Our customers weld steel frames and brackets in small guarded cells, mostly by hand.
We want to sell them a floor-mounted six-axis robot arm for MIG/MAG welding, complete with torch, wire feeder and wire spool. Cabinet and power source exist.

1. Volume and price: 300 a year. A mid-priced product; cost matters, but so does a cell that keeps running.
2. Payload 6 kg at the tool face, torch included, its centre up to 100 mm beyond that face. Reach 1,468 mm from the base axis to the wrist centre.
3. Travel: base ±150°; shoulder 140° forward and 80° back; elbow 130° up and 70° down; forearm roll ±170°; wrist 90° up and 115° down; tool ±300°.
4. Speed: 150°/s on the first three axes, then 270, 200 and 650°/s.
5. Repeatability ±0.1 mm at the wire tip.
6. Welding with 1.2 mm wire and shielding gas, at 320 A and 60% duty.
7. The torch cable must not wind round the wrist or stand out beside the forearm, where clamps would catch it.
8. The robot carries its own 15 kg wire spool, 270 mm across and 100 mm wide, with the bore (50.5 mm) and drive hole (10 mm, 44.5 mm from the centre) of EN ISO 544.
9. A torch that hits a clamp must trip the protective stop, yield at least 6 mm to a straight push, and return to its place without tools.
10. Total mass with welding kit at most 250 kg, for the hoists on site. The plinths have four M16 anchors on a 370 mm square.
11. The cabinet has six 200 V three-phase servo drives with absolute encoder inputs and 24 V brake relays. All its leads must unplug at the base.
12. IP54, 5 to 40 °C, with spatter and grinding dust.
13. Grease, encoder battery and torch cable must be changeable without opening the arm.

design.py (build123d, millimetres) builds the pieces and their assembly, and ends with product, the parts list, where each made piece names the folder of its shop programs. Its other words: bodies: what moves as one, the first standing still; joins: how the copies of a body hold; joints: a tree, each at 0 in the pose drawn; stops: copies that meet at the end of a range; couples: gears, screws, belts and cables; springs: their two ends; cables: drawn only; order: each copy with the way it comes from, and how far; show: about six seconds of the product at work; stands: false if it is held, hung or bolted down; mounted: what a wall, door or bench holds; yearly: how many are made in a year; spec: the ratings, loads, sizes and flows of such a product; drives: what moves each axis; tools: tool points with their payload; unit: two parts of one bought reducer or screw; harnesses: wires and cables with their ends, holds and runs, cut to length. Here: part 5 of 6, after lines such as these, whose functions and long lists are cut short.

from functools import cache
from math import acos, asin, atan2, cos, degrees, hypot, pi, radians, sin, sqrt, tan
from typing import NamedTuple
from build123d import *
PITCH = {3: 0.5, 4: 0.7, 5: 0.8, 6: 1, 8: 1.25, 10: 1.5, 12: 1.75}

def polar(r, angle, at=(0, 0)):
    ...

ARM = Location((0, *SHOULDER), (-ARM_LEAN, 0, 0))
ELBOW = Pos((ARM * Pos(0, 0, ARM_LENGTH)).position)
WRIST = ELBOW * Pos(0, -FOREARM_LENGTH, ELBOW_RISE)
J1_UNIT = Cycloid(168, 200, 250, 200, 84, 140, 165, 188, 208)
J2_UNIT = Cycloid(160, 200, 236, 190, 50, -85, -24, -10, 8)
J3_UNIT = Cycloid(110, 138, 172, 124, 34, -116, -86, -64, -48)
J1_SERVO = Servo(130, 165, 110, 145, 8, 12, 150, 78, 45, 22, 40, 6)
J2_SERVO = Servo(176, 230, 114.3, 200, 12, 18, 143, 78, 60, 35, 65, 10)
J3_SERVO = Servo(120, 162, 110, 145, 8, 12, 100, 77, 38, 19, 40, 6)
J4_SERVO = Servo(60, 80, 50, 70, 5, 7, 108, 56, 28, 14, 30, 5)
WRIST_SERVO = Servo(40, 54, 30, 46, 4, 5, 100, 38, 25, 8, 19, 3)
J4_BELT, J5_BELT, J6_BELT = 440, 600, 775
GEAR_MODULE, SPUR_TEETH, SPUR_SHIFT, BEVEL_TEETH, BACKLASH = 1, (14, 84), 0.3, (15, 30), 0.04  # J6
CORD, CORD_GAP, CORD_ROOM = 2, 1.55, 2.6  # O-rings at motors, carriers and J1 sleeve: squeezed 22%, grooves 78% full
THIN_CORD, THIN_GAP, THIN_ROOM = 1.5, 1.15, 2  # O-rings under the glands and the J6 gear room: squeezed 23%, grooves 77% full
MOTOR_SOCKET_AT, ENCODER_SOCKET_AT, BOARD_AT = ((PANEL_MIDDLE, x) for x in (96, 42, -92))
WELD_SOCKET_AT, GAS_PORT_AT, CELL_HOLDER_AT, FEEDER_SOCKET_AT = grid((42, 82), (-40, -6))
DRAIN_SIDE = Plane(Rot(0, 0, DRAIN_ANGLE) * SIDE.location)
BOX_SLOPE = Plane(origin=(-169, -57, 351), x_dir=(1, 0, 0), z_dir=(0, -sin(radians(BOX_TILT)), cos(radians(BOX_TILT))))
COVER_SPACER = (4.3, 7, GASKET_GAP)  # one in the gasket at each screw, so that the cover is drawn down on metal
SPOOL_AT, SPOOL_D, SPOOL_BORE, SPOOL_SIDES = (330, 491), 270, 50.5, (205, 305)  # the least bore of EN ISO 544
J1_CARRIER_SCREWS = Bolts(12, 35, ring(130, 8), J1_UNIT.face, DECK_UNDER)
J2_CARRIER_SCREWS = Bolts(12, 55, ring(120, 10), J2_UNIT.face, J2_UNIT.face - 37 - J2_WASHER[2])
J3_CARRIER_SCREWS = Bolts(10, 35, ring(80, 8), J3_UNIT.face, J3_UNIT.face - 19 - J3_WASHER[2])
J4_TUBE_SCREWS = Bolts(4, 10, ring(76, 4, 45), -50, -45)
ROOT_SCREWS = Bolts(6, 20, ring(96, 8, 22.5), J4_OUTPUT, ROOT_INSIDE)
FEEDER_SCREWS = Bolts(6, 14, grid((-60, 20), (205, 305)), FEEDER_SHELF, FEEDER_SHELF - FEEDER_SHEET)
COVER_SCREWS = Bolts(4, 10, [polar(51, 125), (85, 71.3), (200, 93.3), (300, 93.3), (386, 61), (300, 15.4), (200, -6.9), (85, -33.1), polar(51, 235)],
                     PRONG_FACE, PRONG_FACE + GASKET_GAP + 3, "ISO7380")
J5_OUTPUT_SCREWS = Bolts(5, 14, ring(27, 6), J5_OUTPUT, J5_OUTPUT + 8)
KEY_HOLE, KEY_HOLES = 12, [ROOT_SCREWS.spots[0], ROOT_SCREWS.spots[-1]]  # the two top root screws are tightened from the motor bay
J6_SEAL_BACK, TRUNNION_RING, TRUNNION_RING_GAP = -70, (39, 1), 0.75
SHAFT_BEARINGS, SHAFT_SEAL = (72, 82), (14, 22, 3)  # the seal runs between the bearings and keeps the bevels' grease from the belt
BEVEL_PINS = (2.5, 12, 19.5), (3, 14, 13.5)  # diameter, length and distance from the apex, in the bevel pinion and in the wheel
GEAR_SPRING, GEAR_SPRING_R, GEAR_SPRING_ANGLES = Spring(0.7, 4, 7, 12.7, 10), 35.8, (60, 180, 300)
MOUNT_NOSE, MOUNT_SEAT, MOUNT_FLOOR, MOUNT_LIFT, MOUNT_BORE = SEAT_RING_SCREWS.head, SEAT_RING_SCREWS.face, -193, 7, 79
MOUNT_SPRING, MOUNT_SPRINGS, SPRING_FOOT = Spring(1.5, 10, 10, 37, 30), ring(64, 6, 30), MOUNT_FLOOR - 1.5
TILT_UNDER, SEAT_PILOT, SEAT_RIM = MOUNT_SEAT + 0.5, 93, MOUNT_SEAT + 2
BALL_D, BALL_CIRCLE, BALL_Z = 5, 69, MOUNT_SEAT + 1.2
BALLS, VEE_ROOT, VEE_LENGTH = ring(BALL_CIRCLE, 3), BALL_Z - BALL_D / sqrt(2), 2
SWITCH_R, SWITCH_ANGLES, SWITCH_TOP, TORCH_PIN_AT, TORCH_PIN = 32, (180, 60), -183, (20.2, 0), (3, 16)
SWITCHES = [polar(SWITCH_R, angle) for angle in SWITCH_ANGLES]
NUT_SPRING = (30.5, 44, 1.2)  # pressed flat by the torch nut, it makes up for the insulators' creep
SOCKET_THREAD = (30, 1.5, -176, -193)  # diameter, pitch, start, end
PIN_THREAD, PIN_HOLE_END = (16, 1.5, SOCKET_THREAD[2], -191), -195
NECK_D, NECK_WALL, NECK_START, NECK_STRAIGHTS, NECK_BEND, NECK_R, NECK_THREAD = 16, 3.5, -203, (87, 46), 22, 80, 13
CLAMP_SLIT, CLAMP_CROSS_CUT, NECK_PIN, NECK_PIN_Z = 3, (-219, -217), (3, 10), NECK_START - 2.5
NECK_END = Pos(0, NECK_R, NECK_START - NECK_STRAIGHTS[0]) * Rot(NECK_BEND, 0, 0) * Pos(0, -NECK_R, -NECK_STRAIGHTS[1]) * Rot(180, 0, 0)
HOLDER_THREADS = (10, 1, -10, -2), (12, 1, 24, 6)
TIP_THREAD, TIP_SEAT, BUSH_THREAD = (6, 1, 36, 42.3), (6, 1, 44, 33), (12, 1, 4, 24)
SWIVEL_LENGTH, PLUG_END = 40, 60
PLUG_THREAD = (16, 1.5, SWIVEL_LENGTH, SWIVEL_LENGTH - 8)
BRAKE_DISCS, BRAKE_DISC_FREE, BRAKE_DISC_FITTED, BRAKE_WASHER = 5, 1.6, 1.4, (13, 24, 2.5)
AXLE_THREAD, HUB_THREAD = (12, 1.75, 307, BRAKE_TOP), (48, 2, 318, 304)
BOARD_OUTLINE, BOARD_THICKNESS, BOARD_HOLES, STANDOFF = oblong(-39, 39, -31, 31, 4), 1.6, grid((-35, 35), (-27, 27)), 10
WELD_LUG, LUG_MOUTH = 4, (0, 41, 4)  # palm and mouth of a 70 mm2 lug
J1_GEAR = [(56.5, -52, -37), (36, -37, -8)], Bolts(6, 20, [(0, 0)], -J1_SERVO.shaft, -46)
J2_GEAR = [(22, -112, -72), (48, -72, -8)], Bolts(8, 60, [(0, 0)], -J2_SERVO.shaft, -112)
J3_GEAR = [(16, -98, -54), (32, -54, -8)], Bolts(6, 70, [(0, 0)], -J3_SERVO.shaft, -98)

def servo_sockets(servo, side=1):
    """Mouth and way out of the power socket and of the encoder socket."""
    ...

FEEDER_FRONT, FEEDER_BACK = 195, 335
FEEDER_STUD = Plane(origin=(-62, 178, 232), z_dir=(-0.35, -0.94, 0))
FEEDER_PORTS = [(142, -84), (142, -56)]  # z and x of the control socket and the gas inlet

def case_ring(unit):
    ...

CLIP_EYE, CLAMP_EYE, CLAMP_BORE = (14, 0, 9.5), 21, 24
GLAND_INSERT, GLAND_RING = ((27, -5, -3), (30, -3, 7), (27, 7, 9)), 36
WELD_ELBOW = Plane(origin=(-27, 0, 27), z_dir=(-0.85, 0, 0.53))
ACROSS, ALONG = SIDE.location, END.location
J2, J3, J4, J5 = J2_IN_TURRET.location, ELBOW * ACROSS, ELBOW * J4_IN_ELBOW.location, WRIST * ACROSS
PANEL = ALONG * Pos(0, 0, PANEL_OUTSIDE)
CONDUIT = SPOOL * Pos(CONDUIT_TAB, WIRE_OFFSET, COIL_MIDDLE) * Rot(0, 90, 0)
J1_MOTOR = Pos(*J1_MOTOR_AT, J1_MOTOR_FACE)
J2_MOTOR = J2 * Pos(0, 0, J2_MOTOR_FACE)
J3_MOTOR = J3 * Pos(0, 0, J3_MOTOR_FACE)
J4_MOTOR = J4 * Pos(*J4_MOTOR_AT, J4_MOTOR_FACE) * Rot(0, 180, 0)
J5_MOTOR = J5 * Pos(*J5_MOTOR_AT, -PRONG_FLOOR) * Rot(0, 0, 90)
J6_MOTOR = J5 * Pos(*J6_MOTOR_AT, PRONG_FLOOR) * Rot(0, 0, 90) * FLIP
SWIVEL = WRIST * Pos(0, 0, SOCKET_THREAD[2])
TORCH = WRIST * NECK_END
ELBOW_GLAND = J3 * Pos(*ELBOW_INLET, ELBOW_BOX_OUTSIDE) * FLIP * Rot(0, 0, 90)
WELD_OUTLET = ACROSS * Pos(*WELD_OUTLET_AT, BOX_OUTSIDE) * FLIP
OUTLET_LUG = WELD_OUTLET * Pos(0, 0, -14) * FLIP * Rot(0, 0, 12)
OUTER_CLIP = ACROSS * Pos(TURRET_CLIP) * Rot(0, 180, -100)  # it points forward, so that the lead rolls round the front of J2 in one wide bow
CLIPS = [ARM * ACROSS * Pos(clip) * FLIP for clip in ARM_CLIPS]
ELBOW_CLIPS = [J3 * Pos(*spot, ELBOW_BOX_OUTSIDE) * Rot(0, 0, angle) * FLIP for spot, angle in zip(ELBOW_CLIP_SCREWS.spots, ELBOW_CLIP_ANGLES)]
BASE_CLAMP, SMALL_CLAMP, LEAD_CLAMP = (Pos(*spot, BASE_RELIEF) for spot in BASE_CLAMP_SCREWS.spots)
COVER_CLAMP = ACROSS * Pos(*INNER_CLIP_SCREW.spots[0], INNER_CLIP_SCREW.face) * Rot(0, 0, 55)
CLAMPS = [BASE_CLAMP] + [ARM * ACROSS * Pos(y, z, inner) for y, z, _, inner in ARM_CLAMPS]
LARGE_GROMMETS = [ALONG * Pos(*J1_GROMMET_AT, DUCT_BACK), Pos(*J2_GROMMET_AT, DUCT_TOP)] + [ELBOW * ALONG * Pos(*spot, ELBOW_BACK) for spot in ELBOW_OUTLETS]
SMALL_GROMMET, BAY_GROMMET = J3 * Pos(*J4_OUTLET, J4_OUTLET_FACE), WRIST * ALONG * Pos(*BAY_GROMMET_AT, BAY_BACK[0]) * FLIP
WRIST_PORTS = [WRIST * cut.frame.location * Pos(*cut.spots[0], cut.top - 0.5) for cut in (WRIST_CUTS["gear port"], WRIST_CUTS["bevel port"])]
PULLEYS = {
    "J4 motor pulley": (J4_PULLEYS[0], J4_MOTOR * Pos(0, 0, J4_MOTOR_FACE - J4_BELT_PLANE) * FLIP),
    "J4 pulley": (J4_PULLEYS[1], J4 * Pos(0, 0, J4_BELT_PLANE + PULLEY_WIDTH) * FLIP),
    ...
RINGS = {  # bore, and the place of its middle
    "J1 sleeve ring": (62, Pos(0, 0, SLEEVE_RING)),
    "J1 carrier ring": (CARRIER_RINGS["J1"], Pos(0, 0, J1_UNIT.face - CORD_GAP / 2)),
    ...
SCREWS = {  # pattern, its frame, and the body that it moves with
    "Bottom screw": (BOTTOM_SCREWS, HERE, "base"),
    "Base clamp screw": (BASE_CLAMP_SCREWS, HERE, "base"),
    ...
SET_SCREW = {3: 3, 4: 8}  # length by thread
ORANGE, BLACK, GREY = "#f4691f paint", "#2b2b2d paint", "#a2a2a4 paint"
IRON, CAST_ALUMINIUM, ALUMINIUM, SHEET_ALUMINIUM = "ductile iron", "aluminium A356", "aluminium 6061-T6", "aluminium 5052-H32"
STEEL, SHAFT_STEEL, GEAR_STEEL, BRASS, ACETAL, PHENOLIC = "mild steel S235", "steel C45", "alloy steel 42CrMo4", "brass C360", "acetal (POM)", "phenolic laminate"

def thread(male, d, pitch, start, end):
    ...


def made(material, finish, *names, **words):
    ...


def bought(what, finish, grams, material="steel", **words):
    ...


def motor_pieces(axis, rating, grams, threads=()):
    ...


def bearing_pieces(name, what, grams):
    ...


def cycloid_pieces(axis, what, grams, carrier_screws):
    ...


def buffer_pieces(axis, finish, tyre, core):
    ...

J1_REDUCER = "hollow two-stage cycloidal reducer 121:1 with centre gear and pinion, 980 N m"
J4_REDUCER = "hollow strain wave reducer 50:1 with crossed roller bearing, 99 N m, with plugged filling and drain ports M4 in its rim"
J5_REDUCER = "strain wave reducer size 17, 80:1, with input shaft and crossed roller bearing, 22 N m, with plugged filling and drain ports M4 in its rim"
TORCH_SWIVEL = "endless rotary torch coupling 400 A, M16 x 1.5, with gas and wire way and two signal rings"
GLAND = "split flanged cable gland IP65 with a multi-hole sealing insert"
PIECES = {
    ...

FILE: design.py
    **made("foam", "black rubber", "Panel gasket", "Turret gasket", "Elbow gasket", "Lid gasket", "Prong gasket", "Box gasket", "Bottom gasket"),
    **made(SHEET_ALUMINIUM, ORANGE, "Elbow cover", "Forearm lid"),
    **made(SHAFT_STEEL, "blackened steel", "J1 sleeve", "Trunnion", "J5 retainer", "J6 retainer", "Tool flange"),
    **made(GEAR_STEEL, "steel", "J6 input shaft", "J6 pinion", "J6 gear", "J6 split gear"),
    **made("spring steel", "steel", "Gear spring", "Mount spring"),
    **made(SHAFT_STEEL, "blackened steel", "Tilt plate", threads=[{**thread(False, 5, 0.8, 0, 0), "from": [*spot, MOUNT_FLOOR], "to": [*spot, TILT_UNDER]} for spot in SWITCHES]),
    **made(GEAR_STEEL, GREY, "Seat ring"),
    **made(ALUMINIUM, "aluminium", "J4 drive tube", *PULLEYS),
    **made(ALUMINIUM, GREY, "Torch mount"),
    **made(ALUMINIUM, ORANGE, "J4 seal ring"),
    **made(ALUMINIUM, BLACK, "J6 housing"),
    **made(ACETAL, "black plastic", "J1 liner", "J1 guide", "J4 sleeve", "J6 guide", "Conduit bush"),
    **made("PTFE", "black plastic", "Neck insulator"),
    **made(PHENOLIC, "dark grey plastic", "Socket bush", "Socket washer"),
    **made(PHENOLIC, "#a2a2a4 plastic", "Torch shell"),
    **made(BRASS, "nickel", "Neck socket", threads=[thread(True, *SOCKET_THREAD), thread(False, *PIN_THREAD)]),
    **made(BRASS, "brass", "Neck collar"),
    **made("copper", "copper", "Torch neck", threads=[{**thread(False, 10, 1, 0, 0), "from": NECK_END.position, "to": (NECK_END * Pos(0, 0, -NECK_THREAD)).position}]),
    **made("copper", "copper", "Tip holder", threads=[thread(True, *HOLDER_THREADS[0]), thread(True, *HOLDER_THREADS[1]), thread(False, *TIP_SEAT)]),
    **made("copper", "copper", "Contact tip", threads=[thread(True, *TIP_THREAD)]),
    **made("copper", "nickel", "Nozzle", set=True),
    **made(SHAFT_STEEL, "zinc steel", "Spool axle"),
    **made(ACETAL, "black plastic", "Spool hub", threads=[thread(True, *HUB_THREAD)]),
    **made(ACETAL, "black plastic", "Hub nut", threads=[thread(False, *HUB_THREAD[:2], SPOOL_SIDES[1], 317)]),
    **made("PETG", "clear", "Spool hood"),
    **made("FR4", "green plastic", "Battery board"),
    **motor_pieces("J1", "1.5 kW 4.8 N m", 7000, J1_GEAR[1].threads()),
    **motor_pieces("J2", "2 kW 7.6 N m", 15000, J2_GEAR[1].threads()),
    **motor_pieces("J3", "750 W 2.4 N m", 4600, J3_GEAR[1].threads()),
    **motor_pieces("J4", "400 W 1.27 N m", 1700),
    **motor_pieces("J5", "100 W 0.32 N m", 700),
    **motor_pieces("J6", "100 W 0.32 N m", 700),
    **cycloid_pieces("J1", J1_REDUCER, (7200, 8300, 380), J1_CARRIER_SCREWS),
    **cycloid_pieces("J2", "two-stage cycloidal reducer 121:1 with input gear, 784 N m", (5800, 7300, 480), J2_CARRIER_SCREWS),
    **cycloid_pieces("J3", "two-stage cycloidal reducer 121:1 with input gear, 245 N m", (2600, 2900, 250), J3_CARRIER_SCREWS),
    "J1 centre gear": bought(J1_REDUCER, "steel", 2600),
    "J4 reducer case": bought(J4_REDUCER, "steel", 1400),
    "J4 flexspline": bought(J4_REDUCER, "steel", 1500, threads=ROOT_SCREWS.threads()),
    "J4 wave generator": bought(J4_REDUCER, "steel", 800, threads=J4_TUBE_SCREWS.threads()),
    "J5 reducer case": bought(J5_REDUCER, "steel", 420),
    "J5 flexspline": bought(J5_REDUCER, "steel", 180, threads=J5_OUTPUT_SCREWS.threads()),
    "J5 wave generator": bought(J5_REDUCER, "steel", 90),

    **{name: bought(f"bevel gear module 1, {teeth} teeth, hardened and lapped as a pair, hub cross-drilled", "steel", grams) for name, teeth, grams in zip(("Bevel pinion", "Bevel wheel"), BEVEL_TEETH, (10, 28))},
    **{f"Bevel {name} pin": bought(f"slotted roll pin ISO 8752 {d} x {length}", "blackened steel", 0.4) for name, (d, length, _) in zip(("pinion", "wheel"), BEVEL_PINS)},
    **{f"{axis} belt": bought(f"toothed belt HTD {length}-5M-9", "black rubber", length // 28, "rubber CR") for axis, length in (("J4", J4_BELT), ("J5", J5_BELT), ("J6", J6_BELT))},
    **bearing_pieces("Tube bearing", "ball bearing 6813-2RS C3 65 x 85 x 10", 130),  # C3 clearance, as both rings are pressed
    **bearing_pieces("Centre bearing", "ball bearing 6816 80 x 100 x 10", 150),
    **bearing_pieces("Support bearing", "ball bearing 6806-2RS 30 x 42 x 7", 26),
    **bearing_pieces("Roller bearing", "sealed crossed roller bearing 60 x 76 x 8", 90),
    **bearing_pieces("Shaft bearing", "ball bearing 6900-2RS 10 x 22 x 6", 10),
    **{f"Pinion bearing {ring_name}": {"bought": "BEARING 698"} for ring_name in ("inner", "outer")},
    **{f"{axis} O-ring": {"bought": "ORING {}x{}".format(*case_ring(unit)), "material": "rubber NBR"} for axis, unit in (("J1", J1_UNIT), ("J2", J2_UNIT), ("J3", J3_UNIT))},
    **{name: {"bought": f"ORING {bore}x{CORD}", "material": "rubber NBR"} for name, (bore, _) in RINGS.items()},
    "Neck ring": {"bought": "ORING 15.5x1.5", "material": "rubber FKM"},
    "Gland ring": {"bought": f"ORING {GLAND_RING}x{THIN_CORD}", "material": "rubber NBR"},
    "Trunnion ring": {"bought": "ORING {}x{}".format(*TRUNNION_RING), "material": "rubber NBR"},
    "J6 housing ring": bought(f"O-ring cord {THIN_CORD}, endless, 304 long", "black rubber", 0.7, "rubber NBR"),
    "Neck sleeve": bought("silicone insulating sleeve 16 x 1", "black rubber", 7, "silicone"),
    "Neck liner": bought("coiled steel neck liner 2 x 4 with nipple, for 1.2 wire", "steel", 16, "spring steel", flexible=True),
    "J1 lip seal": bought("shaft seal 65 x 85 x 10", "black rubber", 35, "rubber NBR"),
    "J4 lip seal": bought("shaft seal 120 x 140 x 8", "black rubber", 50, "rubber NBR"),
    "J6 lip seal": bought("shaft seal 62 x 72 x 7", "black rubber", 12, "rubber NBR"),
    "J6 shaft seal": bought("shaft seal {} x {} x {}".format(*SHAFT_SEAL), "black rubber", 2, "rubber NBR"),
    "Bore cap": bought("end cap seal 38 x 4", ORANGE, 8, "rubber NBR"),
    "Sleeve seal": bought("V-ring seal V-50A", "black rubber", 5, "rubber NBR"),
    "Mount wiper": bought("silicone sponge washer 46 x 55 x 8", "dark grey rubber", 3, "silicone"),
    "Circlip": bought("circlip DIN 472 22 x 1", "blackened steel", 1, "spring steel", flexible=True),
    "Gear circlip": bought("circlip DIN 471 63 x 2", "blackened steel", 16, "spring steel", flexible=True),
    "Wave spring": bought("wave spring washer 15 x 18.8 for bearing preload, 40 N", "steel", 0.2, "spring steel", flexible=True),
    "Pinion shim": bought("shim ring DIN 988 13 x 19, chosen from 0.3 to 0.7", "steel", 0.6),
    "J6 key": bought("parallel key DIN 6885 B 3 x 3 x 8", "steel", 0.6),
    "Seat ball": {"bought": f"BALL {BALL_D}"},
    "Crash switch": bought("precision plunger switch M5, threaded all along, 24 V 20 mA, closed while pressed, 1.5 mm overtravel", "steel", 3, threads=[thread(True, 5, 0.8, MOUNT_SEAT + 1.5, SWITCH_TOP)]),
    "Switch nut": {"bought": "ISO4035 M5"},
    "Torch pin": bought("insulating zirconia dowel pin {} x {}".format(*TORCH_PIN), "white plastic", 0.7, "ceramic"),
    "Gas diffuser": bought("ceramic gas diffuser 17 x 12", "white plastic", 3, "ceramic"),
    "Nozzle bush": bought("MIG nozzle insulator M12 x 1, 17 x 20, of mica-silicone laminate for 500 C", "brown plastic", 5, "mica", threads=[thread(False, *BUSH_THREAD)]),
    "Shell plug": bought("silicone blanking plug 9 x 8", "grey rubber", 0.6, "silicone"),
    "Cover spacer": bought("stainless spacer washer {} x {} x {}".format(*COVER_SPACER), "steel", 0.2, "stainless steel 304"),
    "Torch nut washer": bought("conical spring washer {} x {} x {}".format(*NUT_SPRING), "blackened steel", 7, "spring steel"),
    "Shell screw": bought("insulating PEEK set screw M6 x 8", "grey plastic", 0.3, "PPS-GF40", threads=[thread(True, 6, 1, 0, -8)]),
    **buffer_pieces("J1", "black plastic", 7, 31),
    **buffer_pieces("J2", "#f4691f plastic", 7, 60),
    **buffer_pieces("J3", "black plastic", 3, 19),
    "J2 stop pad": bought("polyurethane buffer pad 42 x 32 x 10 with steel inserts", "#d9481c plastic", 14, "TPU"),
    "Motor socket": bought("modular heavy-duty socket size 16B, 250 V, crimp contacts: 9 of 40 A and 33 of 10 A", "aluminium", 260, "aluminium A380"),
    "Encoder socket": bought("heavy-duty socket size 10B, 42 gold crimp contacts", "aluminium", 190, "aluminium A380"),
    "Feeder socket": bought("round panel socket M20, 8 poles", "nickel", 45, BRASS, threads=[thread(True, 20, 1.5, 0, -14)]),
    "Cell holder": bought("sealed panel battery holder M20 with screw cap and leads, with an ER14505 3.6 V cell", "black plastic", 32, "PA6", threads=[thread(True, 20, 1.5, 0, -14)]),
    "Welding socket": bought("insulated welding current panel socket 400 A with clamp sleeve and locating peg", "black plastic", 120, BRASS, threads=[thread(True, 20, 1.5, 0, -14)]),
    "Welding outlet": bought("insulated angled welding current feed-through 400 A, M8 stud", "black plastic", 220, BRASS, threads=[thread(True, 20, 1.5, 0, -14), thread(True, 8, 1.25, -14, -30)]),
    "Gas port": bought("bulkhead push-in fitting M16 for 6 mm hose", "nickel", 40, BRASS, threads=[thread(True, 16, 1.5, 0, -14)]),
    "Conduit coupling": bought("wire conduit quick coupling M16 with flared inlet and insulating jacket", "black plastic", 90, BRASS, threads=[thread(True, 16, 1.5, 0, -19)]),
    "Power pin": bought(TORCH_SWIVEL, "brass", 96, BRASS, threads=[thread(True, 16, 1.5, 0, -12)]),
    "Signal rings": bought(TORCH_SWIVEL, "black plastic", 4, PHENOLIC),
    "Cable swivel": bought(TORCH_SWIVEL, "black plastic", 80, BRASS, threads=[thread(False, *PLUG_THREAD)]),
    "Torch plug": bought("insulated torch cable plug 400 A, M16 x 1.5, with gas seal and two signal rings", "black plastic", 60, BRASS, threads=[thread(True, *PLUG_THREAD)]),
    "Socket nut": bought("lock nut M20 x 1.5", "nickel", 11, BRASS, threads=[thread(False, 20, 1.5, 0, 5)]),
    "Port nut": bought("lock nut M16 x 1.5", "nickel", 9, BRASS, threads=[thread(False, 16, 1.5, 0, 5)]),
    "Torch nut": bought("lock nut M30 x 1.5", "brass", 25, BRASS, threads=[thread(False, 30, 1.5, 0, 7)]),
    "Conduit flange": bought(GLAND, "black plastic", 14, "PA6"),
    "Cable clip": bought("rubber-lined P-clip 13 mm", "black rubber", 9),
    "Turret clip": bought("zinc-plated steel P-clip 13 mm with a rubber liner", "zinc steel", 9),
    "Harness clamp": bought("hinged cable clamp 24 mm with M5 insert", "black plastic", 10, "PA6", threads=[thread(False, 5, 0.8, 0, 7.5)]),
    "Small harness clamp": bought("hinged cable clamp 20 mm with M5 insert", "black plastic", 9, "PA6", threads=[thread(False, 5, 0.8, 0, 7.5)]),
    "Lead clamp": bought("hinged cable clamp 21 mm with M5 insert", "black plastic", 8, "PA6", threads=[thread(False, 5, 0.8, 0, 7.5)]),
    **{f"{name} gland insert": bought(GLAND, "black rubber", 6, "rubber NBR") for name in ("Turret", "Elbow")},
    "Bay grommet": bought("split multi-hole sealing grommet IP54, 25 x 6", "black rubber", 4, "rubber NBR"),
    "Large grommet": bought("split multi-hole sealing grommet IP54, 25 x 5", "black rubber", 4, "rubber NBR"),
    "Small grommet": bought("split multi-hole sealing grommet IP54, 20 x 6", "black rubber", 3, "rubber NBR"),
    "Blind grommet": bought(f"blind grommet {KEY_HOLE} x 6", "black rubber", 1.5, "rubber NBR"),
    "Wire feeder": bought("four-roll robot wire feeder 24 V 80 W with gas valve", "#e4e4e4 paint", 5500, threads=FEEDER_SCREWS.threads()),
    "Spool": bought("welding wire 1.2 mm on a 270 spool", "grey plastic", 700, "PS", prop=True),
    "Wire coil": bought("welding wire 1.2 mm on a 270 spool", "#e3b06f paint", 11000, prop=True),
    "Standoff": {"bought": f"STANDOFF M3x{STANDOFF}"},
    "Dowel": {"bought": "ISO2338 4x10"},
    "J2 washer": {"bought": "ISO7089 M12"},
    "J3 washer": {"bought": "ISO7089 M10"},
    "Clip nut": {"bought": "ISO4032 M5"},
    "Outlet lug": bought("tubular crimp lug 70 mm2 for M8", "zinc steel", 38, "copper"),
    "Outlet washer": {"bought": "ISO7089 M8"},
    "Outlet nut": {"bought": "ISO4032 M8"},
    "Brake spring": bought("disc spring DIN 2093 C 25 x 12.2 x 0.7", "blackened steel", 2, "spring steel", flexible=True),
    "Brake washer": {"bought": "ISO7089 M12"},
    "Brake nut": {"bought": "ISO7040 M12"},
    "Grease plug": {"bought": "ISO4026 M10x10"},  # set in thread sealant
    "Drain plug": {"bought": "ISO4026 M12x12"},
    "Wrist grease plug": {"bought": "ISO4026 M6x6"},
    "Reducer grease plug": {"bought": "ISO4026 M6x6"},
    "Neck pin": {"bought": "ISO2338 {}x{}".format(*NECK_PIN)},
    "Arm clip screw": {"bought": "ISO7380 M5x10"},
    "Arm clamp screw": {"bought": "ISO7380 M5x16"},
    **{f"{name} screw": {"bought": f"ISO4026 M{size.m}x{SET_SCREW[size.m]}"} for name, (size, _) in PULLEYS.items() if size.key},
    # Cap screws are class 12.9 and the washers 300 HV; all screws in metal but the earth studs and the neck screw take threadlocker
    **{name: {"bought": f"{bolts.norm} M{bolts.m}x{bolts.length}", "finish": "blackened steel"} for name, (bolts, _, _) in SCREWS.items()},
    **{name: bought(f"earthing screw M{bolts.m} x {bolts.length} with captive serrated washer, DIN 6900", "zinc steel", 3, threads=[thread(True, bolts.m, PITCH[bolts.m], 0, -bolts.length)])
       for name, (bolts, _, _) in SCREWS.items() if bolts.norm == "DIN6900"},
}

# ---------------------------------------------------------------- bodies and order of assembly


def copies(*names):
    """A copy's name as it stands, all screws of a pattern, or the one copy of a piece."""
    return [copy for name in names for copy in ([name] if name[-1].isdigit() or name[0] == "@" else numbered(name, len(SCREWS[name][0].spots) if name in SCREWS else 1))]


def numbered(name, last, first=1):
    return [f"{name}-{k}" for k in range(first, last + 1)]


def stator(axis):
    return [f"{axis} motor", f"{axis} brake", f"{axis} encoder"]


J2_WASHERS, J3_WASHERS = numbered("J2 washer", len(J2_CARRIER_SCREWS.spots)), numbered("J3 washer", len(J3_CARRIER_SCREWS.spots))
GEAR_SPRINGS, SEAT_SPRINGS, SEAT_BALLS = numbered("Gear spring", len(GEAR_SPRING_ANGLES)), numbered("Mount spring", len(MOUNT_SPRINGS)), numbered("Seat ball", len(BALLS))
SPACERS, BRAKE_SPRINGS = numbered("Cover spacer", 2 * len(COVER_SCREWS.spots)), numbered("Brake spring", BRAKE_DISCS)
CRASH_SWITCHES, SWITCH_NUTS = numbered("Crash switch", len(SWITCHES)), numbered("Switch nut", len(SWITCHES))
BODIES = {
    "base": ["Base"],
    "turret": ["Turret", "J1 reducer case", "J1 O-ring", "J1 lip seal", *stator("J1"), *stator("J2"), "J2 reducer case", "J2 O-ring", "J2 stop pad", "Turret cover", "Welding outlet",
               "Centre bearing outer", "Outlet lug", "Outlet washer", "Outlet nut", "Turret clip", "J1 guide", "Gland ring-1", "Turret gland insert", *numbered("Conduit bush", 2),
               "Socket nut-4", "Lead clamp-2", "Clip nut", "Conduit flange-1", *numbered("Large grommet", 2), *numbered("Grease plug", 3), "Spool bracket", "Spool axle", "Spool hood",
               "Hood plate", "Turret gasket", "J1 motor ring", "J2 motor ring", "Conduit coupling", "Port nut-2", *BRAKE_SPRINGS, "Brake washer", "Brake nut"],
    "lower arm": ["Lower arm", "J2 reducer carrier", "J3 reducer carrier", "J2 buffer", *numbered("Cable clip", 3), *numbered("Arm clip screw", 3), *numbered("Harness clamp", 3, 2),
                  *numbered("Arm clamp screw", 2), *numbered("Grease plug", 5, 4), "J2 buffer core", "J2 carrier ring", "J3 carrier ring", *J2_WASHERS, *J3_WASHERS],
    "elbow": ["Elbow housing", "J3 reducer case", "J3 O-ring", *stator("J3"), *stator("J4"), *numbered("J3 buffer", 2), "J4 reducer case", "Tube bearing outer", "J4 seal ring", "J4 lip seal",
              "J4 motor plate", "J4 belt", "Elbow cover", "Conduit flange-2", *numbered("Large grommet", 4, 3), "Small grommet-1", "Grease plug-6", *numbered("Reducer grease plug", 2), "Feeder bracket", "Wire feeder",
              *numbered("J3 buffer core", 2), "J3 motor ring", "Elbow gasket", "Box cover", "Box gasket", "Gland ring-2", "Elbow gland insert", *numbered("Cable clip", 5, 4)],
    "forearm": ["Forearm", "J4 flexspline", "J4 sleeve", "Forearm lid", "Left prong cover", "Right prong cover", *stator("J5"), *stator("J6"), *numbered("Wrist motor plate", 2), "J5 belt", "J6 belt",
                "J5 reducer case", *numbered("Reducer grease plug", 4, 3), "J5 retainer", "Support bearing outer", "Bay grommet", *SPACERS, "Lid gasket", *numbered("Prong gasket", 2), "Sleeve seal", *numbered("Blind grommet", 2)],
    "wrist": ["Wrist body", "J5 flexspline", "Trunnion", "Support bearing inner", "Bore cap", "Circlip", *numbered("Shaft bearing outer", 2), *numbered("Pinion bearing outer", 2), "J6 lip seal",
              "J6 housing", "Dowel-1", "Roller bearing outer", "J6 retainer", "Pinion shim", "Wave spring", *numbered("Wrist grease plug", 2),
              "J6 guide", "J6 housing ring", "Trunnion ring", "J6 shaft seal"],
    "flange": ["Tool flange", "J6 gear", "J6 split gear", *GEAR_SPRINGS, "Gear circlip", "Roller bearing inner", "Dowel-2", "Torch mount", "Seat ring", *SEAT_SPRINGS],
    "torch": ["Tilt plate", *SEAT_BALLS, *CRASH_SWITCHES, *SWITCH_NUTS, "Mount wiper", "Socket bush", "Torch pin", "Socket washer", "Torch nut washer", "Torch nut", "Power pin", "Signal rings", "Neck socket", "Torch shell",
              "Neck collar", "Neck pin", "Shell plug", "Neck insulator", "Shell screw", "Torch neck", "Neck sleeve", "Neck liner", "Neck ring", "Tip holder", "Contact tip", "Gas diffuser", "Nozzle bush", "Nozzle"],
    "swivel": ["Cable swivel", "Torch plug"],
    "J1 centre gear": ["J1 centre gear", "Centre bearing inner"],
    **{f"{axis} rotor": [f"{axis} rotor", f"{axis} input gear"] for axis in ("J1", "J2", "J3")},
    **{f"{axis} rotor": [f"{axis} rotor", f"{axis} motor pulley", f"{axis} motor pulley screw"] for axis in ("J4", "J5", "J6")},
    "J4 input": ["J4 wave generator", "J4 drive tube", "Tube bearing inner", "J4 pulley"],
    "J5 input": ["J5 wave generator", "J5 pulley", "J5 pulley screw"],
    "J6 pinion": ["J6 pinion", *numbered("Pinion bearing inner", 2), "Bevel wheel", "Bevel wheel pin"],
    "J6 input": ["J6 input shaft", *numbered("Shaft bearing inner", 2), "Bevel pinion", "Bevel pinion pin", "J6 key", "J6 pulley", "J6 pulley screw"],
    "spool": ["Spool hub", "Hub nut", "Spool", "Wire coil"],
}

RIGHT, LEFT, BACK, FRONT, ABOVE, BELOW = (1, 0, 0), (-1, 0, 0), (0, 1, 0), (0, -1, 0), (0, 0, 1), (0, 0, -1)


def point(frame, *at):
    return [round(v, 3) for v in (frame * Pos(*at or (0, 0, 0))).position]


def way(frame, *along):
    return [round(v, 5) for v in (frame * Pos(*along)).position - frame.position]


def put(side, travel, *names):
    return {"put": copies(*names), "from": side, "travel": travel}


def each(side, travel, *names):
    return [put(side, travel, name) for name in names]


def drive_in(*names):
    return [put(way(SCREWS[name][1], 0, 0, SCREWS[name][0].way), SCREWS[name][0].length + 2, name) for name in names]


def slip_in(name):
    """A motor's screws come from the side into the flutes at its corners."""
    bolts, frame, _ = SCREWS[name]
    a, b = (sum(spot[k] for spot in bolts.spots) / len(bolts.spots) for k in (0, 1))
    return [{"put": [copy], "path": [way(frame, 0, 0, bolts.way * (bolts.length + 1)), way(frame, u - a, v - b, 0)]} for copy, (u, v) in zip(copies(name), bolts.spots)]


def group(name, first, *following):
    return {"group": name, "steps": [{"put": copies(*first)}, *following]}


def bearing(name, k=1):
    return f"{name} bearing inner-{k}", f"{name} bearing outer-{k}"


def fit_pulley(name, side):
    return [put(side, 30, name), put(way(PULLEYS[name][1], 1, 0, 0), 36, f"{name} screw")]


def reducer_group(axis, side, more=(), *following):
    return group(f"{axis} reducer", [f"{axis} reducer case", f"{axis} reducer carrier", *more], put(side, 50, f"{axis} O-ring"), *following)


def geared_motor(axis, side):
    return group(f"{axis} motor", [*stator(axis), f"{axis} rotor"], put(side, 70, f"{axis} input gear"), *drive_in(f"{axis} gear screw"), put(side, 130, f"{axis} motor ring"))


def belted_motor(axis, side, motor_plate):
    return group(f"{axis} motor", [*stator(axis), f"{axis} rotor"], put(side, 35, motor_plate), *slip_in(f"{axis} motor screw"), *fit_pulley(f"{axis} motor pulley", side))


ORDER = [
    {"put": ["Base-1"]}, put(ABOVE, 40, "J1 buffer", "J1 buffer core"), *drive_in("J1 stop screw", "Earth stud"), put(ABOVE, 30, "J1 carrier ring"), put(BACK, 20, "Panel gasket"),
    group("J1 sleeve", ["J1 sleeve"], put(ABOVE, 140, "J1 sleeve ring")),
    reducer_group("J1", ABOVE, ["J1 centre gear"], put(ABOVE, 20, *bearing("Centre"))),
    group("turret", ["Turret"], *each(BELOW, 130, "J1 guide", "J1 lip seal", "@J1 reducer"), *drive_in("J1 case screw")),
    put(ABOVE, 60, "@turret"), *drive_in("J1 carrier screw"), put(BELOW, 270, "@J1 sleeve"), *drive_in("Sleeve screw"),
    put(BELOW, 270, "J1 liner"), *drive_in("Liner screw"), put(DRAIN_SIDE.z_dir, 20, "Drain plug"),
    put(ABOVE, 20, *numbered("Grease plug", 2)), put(BACK, 20, "Grease plug-3"), *drive_in("Turret earth stud"), put(LEFT, 20, "Turret gasket"),
    geared_motor("J1", BELOW), put(ABOVE, 200, "@J1 motor"), *drive_in("J1 motor screw"),
    reducer_group("J2", RIGHT), put(LEFT, 220, "@J2 reducer"), *drive_in("J2 case screw"),
    geared_motor("J2", LEFT), put(RIGHT, 240, "@J2 motor"), *drive_in("J2 motor screw"),
    put(ABOVE, 20, "J2 stop pad"), *drive_in("J2 pad screw"),
    group("lower arm", ["Lower arm"], put(RIGHT, 20, "J2 buffer", "J2 buffer core"), *drive_in("J2 stop screw", "Arm earth stud"), put(RIGHT, 20, "J2 carrier ring", "J3 carrier ring"),
          {"put": ["Harness clamp-2"], "path": [[9, 0, 0], way(ARM, 0, 0, 207), [-80, 0, 0]]}, {"put": ["Harness clamp-3"], "path": [[4, 0, 0], way(ARM, 0, 0, 107), [-80, 0, 0]]},
          put(LEFT, 20, *numbered("Arm clamp screw", 2), *numbered("Cable clip", 3)), put(LEFT, 20, *numbered("Arm clip screw", 3), *numbered("Grease plug", 5, 4))),
    put(LEFT, 160, "@lower arm"), put(LEFT, 30, *J2_WASHERS), *drive_in("J2 carrier screw"),
    reducer_group("J3", RIGHT), geared_motor("J3", LEFT), belted_motor("J4", BACK, "J4 motor plate"),
    group("J4 reducer", ["J4 reducer case", "J4 flexspline", "J4 wave generator"], put(BACK, 20, "J4 drive tube"), *drive_in("J4 tube screw")),
    group("J4 seal ring", ["J4 seal ring"], put(BACK, 20, "J4 lip seal")),
    group("elbow", ["Elbow housing"], put(LEFT, 60, "@J3 reducer"), *drive_in("J3 case screw"), put(RIGHT, 180, "@J3 motor"), *drive_in("J3 motor screw"),
          *({"put": [f"J3 buffer-{k}", f"J3 buffer core-{k}"], "path": [[-10, 0, 0], [0, y, 0]]} for k, y in ((1, -60), (2, 60))), *drive_in("J3 stop screw", "Elbow earth stud"),
          put(BACK, 20, "Grease plug-6"), put(RIGHT, 12, "Reducer grease plug-1"), put(LEFT, 12, "Reducer grease plug-2"),
          put(FRONT, 220, "@J4 reducer"), *drive_in("J4 case screw"), put(FRONT, 40, "@J4 seal ring"), *drive_in("J4 ring screw"),
          put(BACK, 50, *bearing("Tube")), put(BACK, 30, "J4 pulley"), *drive_in("J4 pulley screw"), put(BACK, 190, "@J4 motor"), *drive_in("J4 plate screw"),
          {"put": ["J4 belt-1"], "in_place": "wound"}),
    put(RIGHT, 80, "@elbow"), put(LEFT, 30, *J3_WASHERS), *drive_in("J3 carrier screw"),
    put(FRONT, 260, "J4 sleeve"), put(FRONT, 30, "Forearm"),
    *({"put": [name], "path": [[0, -265, 0], [0, 0, 110 if spot in KEY_HOLES else -110]]} for name, spot in zip(copies("Root screw"), ROOT_SCREWS.spots)), *drive_in("Forearm earth stud"),
    *each(BACK, 20, "Sleeve seal", "Elbow gasket", "Elbow cover"), *drive_in("Elbow cover screw"),
    {"put": numbered("Blind grommet", 2), "path": [[0, -60, 0], [0, 0, 70]]},
    group("J6 pinion", ["J6 pinion"], put(BELOW, 20, *bearing("Pinion", 2)), put(ABOVE, 30, *bearing("Pinion"))),
    group("tool flange", ["Tool flange"], put(BELOW, 20, "Dowel-2")),
    group("J6 gear", ["J6 gear"], put(ABOVE, 30, *GEAR_SPRINGS), *each(ABOVE, 30, "J6 split gear", "Gear circlip")),
    # The gear comes in from the side, under the pinion's upper bearing, and is lowered into mesh
    group("J6 output", ["J6 housing"], put(BELOW, 20, *bearing("Roller")), *each(BELOW, 40, "J6 retainer", "@tool flange"), *each(ABOVE, 30, "Pinion shim", "@J6 pinion"),
          {"put": ["@J6 gear"], "path": [[0, 0, 25], [-110, 0, 0]]}, *drive_in("J6 gear screw"), put(ABOVE, 30, "Wave spring"), put(ABOVE, 110, "J6 housing ring")),
    group("wrist", ["Wrist body"], put(BELOW, 45, "J6 guide"), put(BELOW, 40, "J6 lip seal", "Dowel-1"), *(put(way(port, 0, 0, 1), 12, f"Wrist grease plug-{k}") for k, port in enumerate(WRIST_PORTS, 1))),
    put(BELOW, 130, "@wrist"), put(LEFT, 70, "J5 reducer case", "J5 flexspline", "J5 wave generator"), *drive_in("J5 case screw", "J5 output screw"),
    put(ABOVE, 12, "Reducer grease plug-3"), put(BELOW, 12, "Reducer grease plug-4"),
    # The bevel wheel is held and watched through both ends of the open cross bore while its shaft goes in
    put(RIGHT, 70, "Bevel wheel"), put(BELOW, 110, "@J6 output"), *drive_in("J6 housing screw"), put(RIGHT, 50, "Bevel wheel pin"),
    group("J6 input", ["J6 input shaft"], put(LEFT, 25, *bearing("Shaft")), put(RIGHT, 25, "J6 shaft seal"), put(RIGHT, 25, *bearing("Shaft", 2)),
          put(LEFT, 20, "Bevel pinion"), put(BELOW, 16, "Bevel pinion pin")),
    *each(RIGHT, 40, "Trunnion ring", "Trunnion"), *drive_in("Trunnion screw"), *each(RIGHT, 45, "@J6 input", "Circlip", "J6 key"), put(LEFT, 10, "Bore cap"),
    put(RIGHT, 40, *bearing("Support")), put(RIGHT, 40, "J5 retainer"), *drive_in("J5 retainer screw"), *fit_pulley("J5 pulley", LEFT), *fit_pulley("J6 pulley", RIGHT),
    belted_motor("J5", LEFT, "Wrist motor plate-1"), put(LEFT, 150, "@J5 motor"), belted_motor("J6", RIGHT, "Wrist motor plate-2"), put(RIGHT, 150, "@J6 motor"),
    *drive_in("J5 plate screw", "J6 plate screw"), {"put": copies("J5 belt", "J6 belt"), "in_place": "wound"},
    put(LEFT, 20, "Prong gasket-1"), put(LEFT, 20, *SPACERS[:len(COVER_SCREWS.spots)]), put(LEFT, 20, "Left prong cover"), *drive_in("Left cover screw"),
    put(RIGHT, 20, "Prong gasket-2"), put(RIGHT, 20, *SPACERS[len(COVER_SCREWS.spots):]), put(RIGHT, 20, "Right prong cover"), *drive_in("Right cover screw"),
    put(BACK, 30, "Feeder bracket"), *drive_in("Feeder bracket screw"), put(ABOVE, 40, "Wire feeder"), *drive_in("Feeder screw"),
    put(ABOVE, 20, "Large grommet-2"), put(BACK, 20, "Large grommet-1", *numbered("Large grommet", 4, 3)), put(RIGHT, 20, "Small grommet"),
    {"put": copies("Bay grommet"), "path": [[0, -42, 0], [0, 0, 70]]},
    put(BOX_SLOPE.z_dir, 12, "Gland ring-1"), put(BOX_SLOPE.z_dir, 12, "Conduit flange-1", "Turret gland insert"), *drive_in("Turret gland screw"),
    *each(LEFT, 20, "Box gasket", "Box cover", "Gland ring-2"), put(LEFT, 20, "Conduit flange-2", "Elbow gland insert"), *drive_in("Box cover screw", "Elbow gland screw"),
    put(LEFT, 20, *numbered("Cable clip", 5, 4)), *drive_in("Elbow clip screw"),
    group("bottom plate", ["Bottom plate"], put(ABOVE, 20, "Harness clamp-1", "Small harness clamp", "Lead clamp"), *drive_in("Base clamp screw")),
    *each(BELOW, 60, "Bottom gasket", "@bottom plate"), *drive_in("Bottom screw"),
    group("panel", ["Connector plate"], put(BACK, 55, *numbered("Standoff", 4), "Motor socket", "Encoder socket", "Feeder socket", "Welding socket", "Gas port", "Cell holder"),
          *drive_in("Socket screw", "Panel earth stud"), put(FRONT, 50, *numbered("Socket nut", 3), "Port nut-1", "Battery board"), *drive_in("Board screw")),
    put(BACK, 60, "@panel"), *drive_in("Panel screw"), *each(ABOVE, 20, "Lid gasket", "Forearm lid"), *drive_in("Lid screw"),
    group("turret cover", ["Turret cover"], put(LEFT, 35, "Welding outlet", "Turret clip"), put(RIGHT, 30, "Lead clamp-2"), *drive_in("Turret clip screw", "Inner clip screw"),
          put(RIGHT, 35, "Socket nut-4", "Clip nut"), *each(RIGHT, 20, "Outlet lug", "Outlet washer", "Outlet nut")),
    put(LEFT, 45, "@turret cover"), *drive_in("Turret cover screw"),
    put(BELOW, 20, "Torch mount"), *drive_in("Mount screw"),
    group("neck socket", ["Neck socket"], put(BACK, 20, "Neck pin"), put(BELOW, 35, "Neck ring"), *each(ABOVE, 45, "Torch pin", "Socket bush", "Mount wiper")),
    group("torch body", ["Tilt plate"], put(BELOW, 10, *SEAT_BALLS), put(ABOVE, 15, *CRASH_SWITCHES), put(ABOVE, 15, *SWITCH_NUTS), put(BELOW, 40, "@neck socket"),
          *each(ABOVE, 25, "Socket washer", "Torch nut washer", "Torch nut"), put(ABOVE, 25, "Power pin", "Signal rings", "Cable swivel"), put(ABOVE, 70, *SEAT_SPRINGS)),
    *each(BELOW, 75, "@torch body", "Seat ring"), *drive_in("Seat ring screw"), put(ABOVE, 220, "Torch plug"),
    group("shell", ["Torch shell"], put(BELOW, 10, "Neck collar")), put(BELOW, 40, "@shell"),
    group("neck", ["Torch neck"], {"put": ["Neck sleeve-1"], "along": "Torch neck-1"}, {"put": ["Neck liner-1"], "in_place": "threaded"}),
    put(BELOW, 80, "@neck"), *each(BACK, 40, "Neck screw", "Shell plug", "Shell screw"),
    group("nozzle", ["Nozzle"], *each(way(TORCH, 0, 0, -1), 40, "Gas diffuser", "Nozzle bush")), *each(way(TORCH, 0, 0, 1), 80, "Tip holder", "Neck insulator", "Contact tip", "@nozzle"),
    group("hood", ["Hood plate"], *each(way(CONDUIT, 0, 0, 1), 25, "Conduit bush-1", "Conduit coupling"), *each(way(CONDUIT, 0, 0, -1), 20, "Conduit bush-2", "Port nut-2"),
          put(RIGHT, 100, "Spool hood"), *drive_in("Hood rim screw")),
    put(RIGHT, 30, "Spool bracket"), *drive_in("Spool bracket screw"), put(RIGHT, 30, "Spool axle"), *drive_in("Axle screw"), put(RIGHT, 130, "@hood"), *drive_in("Hood screw"),
    *each(RIGHT, 130, "Spool hub", "Drive pin", *BRAKE_SPRINGS, "Brake washer", "Brake nut"), put(RIGHT, 130, "Spool", "Wire coil"), put(RIGHT, 30, "Hub nut"),
]


# ---------------------------------------------------------------- wiring
#
# Rail              Source, in the cabinet                          Way
# 200 V, 3 phases   six servo drives, behind the two contactors     motor socket (40 A contacts for J1 to J3, 10 A for the rest),
#                   that the stop buttons open; 7.5, 10, 4.6, 2.8,  one six-core torsion cable a motor
#                   1.1 and 1.1 A, up to three times that for seconds
#                   each drive trips on overload and short circuit
# earth             the cabinet's earth bar                         a core to each motor, and a wire to a stud on the panel and on each large casting
# 24 V brakes       a relay for each axis, 0.3 to 0.9 A             the same cables, cores 5 and 6
# 5 V encoders      the drives' encoder inputs, 0.1 A each          encoder socket, battery board, one screened cable a motor, its data on a twisted pair
# screens           the drives' screen clamps                       a drain wire on a pin of every encoder plug; the board's standoffs bond them to the earthed panel
# 3.6 V             lithium cell in the panel's holder, 60 uA;      battery board, the encoder cables
#                   it is changed from outside with the 5 V on
# 24 V feeder       power source: motor 3.5 A, gas valve, tacho     feeder socket, one eight-core cable
# 24 V crash loop   the protective stop input, 10 mA: open stops    that cable's last pair, feeder, torch cable, the swivel's rings, two crash switches in series
# welding current   power source, 320 A at 60% duty                 welding socket, 70 mm2 cable, feeder, torch cable, swivel; back through the work

CONTROLLER_PINS = dict(enumerate(["+5V", "+5V", *(f"D{k}+" for k in range(1, 7)), "SCREEN", "GND", "GND", *(f"D{k}-" for k in range(1, 7)), "SCREEN"], 1))
CRASH_LOOP = ("CRASH1", "yellow", 0.01), ("CRASH2", "pink", 0.01)
MOTOR_LEADS = {1: (1.5, 7.5, 0.8), 2: (1.5, 10, 0.9), 3: (0.75, 4.6, 0.5), 4: (0.5, 2.8, 0.3), 5: (0.25, 1.1, 0.3), 6: (0.25, 1.1, 0.3)}  # mm2, phase and brake amps
WELDING_LEAD = "70 mm2 silicone black", 248  # 320 A at 60% duty
EARTH_WIRE = "1.5 mm2 flex green-yellow"


def encoder_pins(axis):
    """An encoder's six pins on the board: plug J2 takes axes 1 and 2, plug J3 the others."""
    row, first = (6, 3 * axis - 2) if axis < 3 else (12, 3 * axis - 8)
    return {first: "+5V", first + row: "GND", first + 1: f"D{axis}+", first + 1 + row: f"D{axis}-", first + 2: "VBAT", first + 2 + row: "SCREEN"}


def motor_cables(axis):
    size, phase, brake = MOTOR_LEADS[axis]
    power = [(f"U{axis}", "brown", phase), (f"V{axis}", "black", phase), (f"W{axis}", "grey", phase), ("PE", "green-yellow", 0), (f"B{axis}+", "red", brake), (f"B{axis}-", "blue", brake)]
    signal = zip(encoder_pins(axis).items(), ("red", "black", "blue", "violet", "orange", "white"), (0.1, 0.1, 0.02, 0.02, 0, 0))
    return [{"kind": f"6x{size} robot cable", "from": "socket", "to": f"m{axis}", "cores": [[net, f"{axis}{k}", str(k), colour, amps] for k, (net, colour, amps) in enumerate(power, 1)]},
            {"kind": "6x0.14 screened twisted-pair robot cable", "from": "board", "to": f"e{axis}", "cores": [[net, str(pin), str(k), colour, amps] for k, ((pin, net), colour, amps) in enumerate(signal, 1)]}]


def end(copy, by, frame, at, out=(0, 0, 1), **words):
    return {"on": copy, "by": by, "at": point(frame, *at), "out": way(frame, *out), **words}


def contacts(copy, at, pins):
    """Crimp contacts in the back of a heavy-duty socket; pins gives each its row and column."""
    spots = {pin: (at[0] + 8 * (row - 4), at[1] + 5 * (column - 3.5), -14) for pin, (row, column) in pins.items()}
    return end(copy, "ferrule", PANEL, [sum(c) / len(pins) for c in zip(*spots.values())], (0, 0, -1), pins={pin: point(PANEL, *spot) for pin, spot in spots.items()})


def motor_contacts(earth, *axes):
    return contacts("Motor socket-1", MOTOR_SOCKET_AT, {"PE": (7, earth), **{f"{axis}{k}": (axis, k) for axis in axes for k in range(1, 7)}})


def stud(name, out, k=1):
    bolts, frame, _ = SCREWS[name]
    return end(f"{name}-{k}", f"ring M{bolts.m}", frame, (*bolts.spots[k - 1], bolts.face), out, row=way(frame, 0, 0, bolts.way))


def motor_ends(axis, frame, servo, plugs, side=1, **words):
    return {f"{kind}{axis}": end(f"J{axis} motor-1", plug, frame, *socket, fitted_in_place=True, **words) for kind, plug, socket in zip("me", plugs, servo_sockets(servo, side))}


def hold(copy, frame, at, along=(0, 0, 1), **words):
    return {"by": copy, "at": point(frame, *at), "along": way(frame, *along), **words}


def clamp(copy, frame, **words):
    return hold(copy, frame, (0, 0, CLAMP_EYE), (0, 1, 0), **words)


def clip(copy, frame, **words):
    return hold(copy, frame, CLIP_EYE, (0, 1, 0), **words)


def sealed(copy, frame, level=-3):
    """A split grommet or gland, shut round cables that are already laid."""
    return hold(copy, frame, (0, 0, level), after=copy)


def sleeved(*via):
    return {"via": list(via), "cover": "sleeve"}


def tied(*via):
    return {"via": list(via), "cover": "ties"}


LARGE_PLUGS, ROUND_PLUGS, SMALL_PLUGS = ((power, "M12 8") for power in ("M23 6", "M17 6", "M12 power 6"))  # sealed, for the motors in the open
FLAT_PLUGS = "Micro-Fit 2x3", "JST GH 6"  # in the forearm's gasketed bay
HARNESSES = [
    {"name": "Encoder link", "after": "Board screw-1",
     "ends": {"socket": contacts("Encoder socket-1", ENCODER_SOCKET_AT, {str(pin): (2 + (pin - 1) // 4, 2 + (pin - 1) % 4) for pin in CONTROLLER_PINS}), "board": {"board": "Battery board-1", "ref": "J1"}},
     "runs": [{"via": ["socket", 170, [-12, 232, 74], "board"], "cover": "twisted"}],
     "wires": [[net, f"socket.{pin}", f"board.{pin}", "AWG26 " + {"V": "red", "D": "black", "+": "blue", "-": "violet", "N": "white"}[net[-1]], 0.02 if net[0] in "DS" else 0.3] for pin, net in CONTROLLER_PINS.items()]},
    {"name": "Cell lead", "after": "Board screw-1",
     "ends": {"cell": end("Cell holder-1", "lead", PANEL, (*CELL_HOLDER_AT, -48), (0, 0, -1)), "board": {"board": "Battery board-1", "ref": "J4"}},
     "runs": [{"via": ["cell", 100, "board"], "cover": "twisted"}],
     "wires": [["CELL", "cell.1", "board.1", "AWG26 red"], ["GND", "cell.2", "board.2", "AWG26 black"]]},
    {"name": "Panel earth lead", "after": "Board screw-1",
     "ends": {"socket": motor_contacts(1), "stud": stud("Panel earth stud", (1, 0, 0))},
     "runs": [["socket", 110, [50, 262, 92], "stud"]],
     "wires": [["PE", "socket.PE", "stud.1", "2.5 mm2 green-yellow"]]},
    {"name": "Earth lead", "after": "Feeder screw-1",
     "ends": {"socket": motor_contacts(2), "stud": stud("Earth stud", (0, -1, 0))},
     "runs": [["socket", 130, [66, 258, 88], [58, 236, 98], "stud"]],
     "wires": [["PE", "socket.PE", "stud.1", "2.5 mm2 green-yellow"]]},
    {"name": "Turret", "after": "Feeder screw-1",
     "ends": {"socket": motor_contacts(5, 1, 2), "earth": stud("Turret earth stud", (1, 0, 0)), "board": {"board": "Battery board-1", "ref": "J2"},
              **motor_ends(1, J1_MOTOR, J1_SERVO, LARGE_PLUGS, exit=BELOW), **motor_ends(2, J2_MOTOR, J2_SERVO, LARGE_PLUGS, exit=LEFT)},
     "holds": {"base": clamp("Small harness clamp-1", SMALL_CLAMP, after="@bottom plate"), "fork": {"at": [45, -24, 318], "along": [0.9, 0.1, 0.4]},
               "back": sealed("Large grommet-1", LARGE_GROMMETS[0]), "top": sealed("Large grommet-2", LARGE_GROMMETS[1])},
     "runs": [tied("socket", 236, "base"), tied("board", 230, "base"), ["base", 750, [80, 40, 26], [145, -30, 26], [105, -110, 30], [35, -85, 45], [13, -14, 110], [13, -10, 255], "fork"], ["fork", 83, "back"], ["fork", 83, "top"],
              ["back", 106, "m1"], ["back", 135, "e1"], ["top", 132, "m2"], ["top", 165, "e2"], ["top", 72, "earth"]],
     "wires": [["PE", "socket.PE", "earth.1", EARTH_WIRE]],
     "cables": motor_cables(1) + motor_cables(2)},
    {"name": "Arm", "after": "Feeder screw-1",
     "ends": {"socket": motor_contacts(3, 3, 4, 5, 6), "board": {"board": "Battery board-1", "ref": "J3"},
              "pe2": stud("Arm earth stud", (0, -1, 0)), "on2": stud("Arm earth stud", (0, -1, 0), 2),
              "pe3": stud("Elbow earth stud", (0.5, 0.87, 0)), "on3": stud("Elbow earth stud", (0.87, 0.5, 0), 2), "pe4": stud("Forearm earth stud", (-1, 0, 0)),
              "control": end("Feeder socket-1", "solder", PANEL, (*FEEDER_SOCKET_AT, -18), (0, 0, -1), pitch=2.2), "gas": end("Gas port-1", "fitting", PANEL, (*GAS_PORT_AT, -22), (0, 0, -1)),
              "feeder": end("Wire feeder-1", "M17 8", ELBOW * ALONG, (*FEEDER_PORTS[0], FEEDER_FRONT - 10), (0, 0, -1)),
              "valve": end("Wire feeder-1", "fitting", ELBOW * ALONG, (*FEEDER_PORTS[1], FEEDER_FRONT - 10), (0, 0, -1)),
              **motor_ends(3, J3_MOTOR, J3_SERVO, ROUND_PLUGS, exit=[-0.7, 0, 0.7]), **motor_ends(4, J4_MOTOR, J4_SERVO, SMALL_PLUGS, exit=BACK),
              **motor_ends(5, J5_MOTOR, WRIST_SERVO, FLAT_PLUGS, -1, row=RIGHT), **motor_ends(6, J6_MOTOR, WRIST_SERVO, FLAT_PLUGS, row=RIGHT)},

     "holds": {"base": clamp("Harness clamp-1", CLAMPS[0], after="@bottom plate"), "turret": sealed("Turret gland insert-1", BOX_SLOPE.location, 2),
               "low": clamp("Harness clamp-2", CLAMPS[1]), "high": clamp("Harness clamp-3", CLAMPS[2]), "wing": clip("Cable clip-5", ELBOW_CLIPS[1], after="Cable clip-5"),
               "elbow": sealed("Elbow gland insert-1", ELBOW_GLAND, 2), "rear": sealed("Large grommet-3", LARGE_GROMMETS[2]),
               "g3": sealed("Large grommet-4", LARGE_GROMMETS[3]), "g4": sealed("Small grommet-1", SMALL_GROMMET), "bay": sealed("Bay grommet-1", BAY_GROMMET)},
     "runs": [tied("socket", 255, "base"), tied("board", 225, "base"), ["control", 230, "base"], ["gas", 220, "base"],
              ["base", 660, [-25, -50, 30], [-13, -10, 130], [-10, -8, 255], [-60, -5, 322], [-135, -12, 300], "turret"],
              sleeved("turret", 490, point(ARM, -178, 10, -10), "low"), sleeved("low", 101, "high"),
              sleeved("high", 395, point(ELBOW, -180, -20, 0), point(ELBOW, -165, -30, 120), "elbow"),
              sleeved("high", 400, point(ELBOW, -178, 12, 0), point(ELBOW, -150, 0, 110), "wing"), ["wing", 76, "feeder"], ["wing", 140, "valve"],
              ["elbow", 195, "g3"], ["g3", 160, "m3"], ["g3", 135, "e3"], ["elbow", 170, "g4"], ["g4", 91, "m4"], ["g4", 110, "e4"],
              ["elbow", 165, "rear"], sleeved("rear", 660, point(ELBOW, -24, 160, 150), point(ELBOW, -14, 100, 192), point(ELBOW, -8, -130, 214), "bay"),
              ["bay", 145, "m5"], ["bay", 150, "e5"], ["bay", 69, "m6"], ["bay", 79, "e6"],
              sleeved("high", 95, "pe2"), sleeved("high", 150, point(ARM, -150, -26, 400), "on2"),
              ["g3", 75, "pe3"], ["g3", 42, "on3"], ["bay", 150, point(WRIST, -57, 310, 78), "pe4"]],
     "wires": [["PE", a, b, EARTH_WIRE] for a, b in (("socket.PE", "pe2.1"), ("on2.1", "pe3.1"), ("on3.1", "pe4.1"))],
     "cables": [*(cable for axis in (3, 4, 5, 6) for cable in motor_cables(axis)), {"kind": "black PU hose 6x4", "d": 6, "from": "gas", "to": "valve"},
                {"kind": "8x0.25 robot cable", "d": 6.7, "from": "control", "to": "feeder", "cores": [[net, str(k), str(k), colour, amps] for k, (net, colour, amps) in enumerate(
                    (("FEED+", "red 0.5 mm2", 3.5), ("FEED-", "blue 0.5 mm2", 3.5), ("VALVE+", "brown", 0.3), ("VALVE-", "black", 0.3), ("TACHO+", "white", 0.02), ("TACHO-", "grey", 0.02), *CRASH_LOOP), 1)]}]},
    # Through J1 the welding lead is two thinner ropes in one sleeve, crimped together at each end; a loop in the base shares the twist
    {"name": "Welding lead in the base", "after": "Feeder screw-1",
     "ends": {"socket": end("Welding socket-1", "screw", PANEL, (*WELD_SOCKET_AT, -24), (0, 0, -1)), "outlet": end("Welding outlet-1", "ring M8", OUTLET_LUG, LUG_MOUTH, (0, 1, 0), drawn="Outlet lug-1", after="Outlet lug-1")},
     "holds": {"base": clamp("Lead clamp-1", LEAD_CLAMP, after="@bottom plate"), "cover": clamp("Lead clamp-2", COVER_CLAMP)},
     "runs": [sleeved("socket", 235, [-75, 205, 60], "base"),
              sleeved("base", 950, [-62, 0, 20], [-70, -85, 20], [-125, -95, 28], [-160, -35, 40], [-120, 22, 52], [-50, 24, 58], [-4, 17, 130], [-4, 17, 258], [-60, 16, 345], [-135, 10, 345], "cover"),
              sleeved("cover", 64, "outlet")],
     "wires": [["WELD+", "socket.1", "outlet.1", "35 mm2 silicone black", WELDING_LEAD[1] / 2]] * 2},
    {"name": "Welding lead on the arm",
     "ends": {"outlet": end("Welding outlet-1", "screw", WELD_OUTLET * WELD_ELBOW.location, (0, 0, 0)), "feeder": end("Wire feeder-1", "screw", ELBOW * FEEDER_STUD.location, (0, 0, 0))},
     "holds": {"c1": clip("Turret clip-1", OUTER_CLIP), **{f"c{k + 1}": clip(f"Cable clip-{k}", place) for k, place in enumerate([*CLIPS, ELBOW_CLIPS[0]], 1)}},
     "runs": [["outlet", 150, "c1", 510, [-222, -200, 370], "c2", 183, "c3", 173, "c4",
               440, point(ELBOW, -205, -40, 30), point(ELBOW, -140, -60, 160), "c5", 170, "feeder"]],
     "wires": [["WELD+", "outlet.1", "feeder.1", *WELDING_LEAD]]},
    {"name": "Torch cable",
     "ends": {"feeder": end("Wire feeder-1", "mould", J4, (0, 0, FEEDER_FRONT + 20), (0, 0, -1)), "torch": end("Cable swivel-1", "mould", SWIVEL, (0, 0, PLUG_END), drawn="Torch plug-1")},
     "runs": [{"via": ["feeder", 1036, point(WRIST, 0, 540, -2), point(WRIST, 0, 290, -75), point(WRIST, 0, 70, -20), "torch"], "cover": "sleeve"}],
     "wires": [["WELD+", f"feeder.{k}", f"torch.{k}", "10 mm2 silicone black", round(WELDING_LEAD[1] / 7)] for k in range(1, 8)],  # seven copper ropes round hose and liner
     "cables": [{"kind": "black PU hose 6x4", "d": 6, "from": "feeder", "to": "torch"}, {"kind": "wire liner hose 5x2", "d": 5, "from": "feeder", "to": "torch"},
                {"kind": "2x0.14 robot cable", "from": "feeder", "to": "torch", "cores": [[net, str(k), str(k), colour, amps] for k, (net, colour, amps) in enumerate(CRASH_LOOP, 8)]}]},
    # The two inner leads share a spare tag of the swivel
    *({"name": f"Crash switch lead {k}", "after": "Power pin-1",
       "ends": {"switch": end(f"Crash switch-{k}", "lead", WRIST, (*polar(SWITCH_R, angle), SWITCH_TOP), row=(*polar(1, angle - 90), 0), pitch=1.2),
                "rings": end("Signal rings-1", "solder", SWIVEL * Rot(0, 0, angle), (14, 0, 2.5), RIGHT, row=(*polar(1, angle - 90), 0), pitch=2)},
       "runs": [["switch", 23, "rings"]],
       "wires": [[net, f"switch.{pin}", f"rings.{pin}", f"AWG28 PTFE {colour}", amps] for pin, (net, colour, amps) in enumerate((outer, ("CRASH LINK", "white", 0.01)), 1)]}
      for k, (angle, outer) in enumerate(zip(SWITCH_ANGLES, CRASH_LOOP), 1)),
]

# ---------------------------------------------------------------- the product


def hinge(name, on, moves, frame, level, span=None, **words):
    return {"name": name, "type": "hinge", "on": on, "moves": moves, "at": point(frame, 0, 0, level), "axis": way(frame, 0, 0, 1), **({"range": span} if span else {}), **words}


def drive(axis, rated, peak, speed, **words):
    return {"joint": axis, "by": copies(f"{axis} motor", f"{axis} rotor"), "rated": rated, "peak": peak, "speed": speed, "brake": True, **words}


def pose(seconds, *angles, **words):
    move = dict(zip(("J1", "J2", "J3", "J4", "J5", "J6", "spool"), angles))
    return {"move": {**move, "swivel": -move["J4"] - move["J6"]}, "seconds": seconds, **words}


J1_CYCLOID, J1_SPUR = 36.75, 3.3  # the motor rides on the turret, so the whole ratio is their product

product = {
    "name": "Six-axis arc welding robot",
    "yearly": 300,
    "pieces": PIECES,
    "bodies": {body: copies(*names, *(name for name in SCREWS if SCREWS[name][2] == body)) for body, names in BODIES.items()},
    # Seals, cap, balls and dowels have their nominal sizes, without the oversize that they are sold with
    "joins": [[*copies(a, b), "press"] for a, b in (
        ("J1 lip seal", "Turret"), ("J4 lip seal", "J4 seal ring"), ("J6 lip seal", "Wrist body"), ("Bore cap", "Wrist body"), ("Dowel-1", "Wrist body"), ("Dowel-2", "Tool flange"),
        ("Tube bearing inner", "J4 drive tube"), ("Tube bearing outer", "Elbow housing"), ("Support bearing inner", "Trunnion"), ("Centre bearing inner", "J1 centre gear"),
        ("Neck collar", "Torch shell"), ("Shell plug", "Torch shell"), ("Neck pin", "Neck socket"), ("J6 shaft seal", "Trunnion"), ("Sleeve seal", "J4 sleeve"), *((name, "Tilt plate") for name in SEAT_BALLS),
        ("Bevel pinion pin", "Bevel pinion"), ("Bevel pinion pin", "J6 input shaft"), ("Bevel wheel pin", "Bevel wheel"), ("Bevel wheel pin", "J6 pinion"),
        *((name, "J6 input shaft") for name in numbered("Shaft bearing inner", 2)), *((name, "J6 pinion") for name in numbered("Pinion bearing inner", 2)),
        *((name, "Connector plate") for name in numbered("Standoff", 4)))] + [["Nozzle-1", "Nozzle bush-1", "crimp"], ["Torch neck-1", "Neck socket-1", "clamp"]],
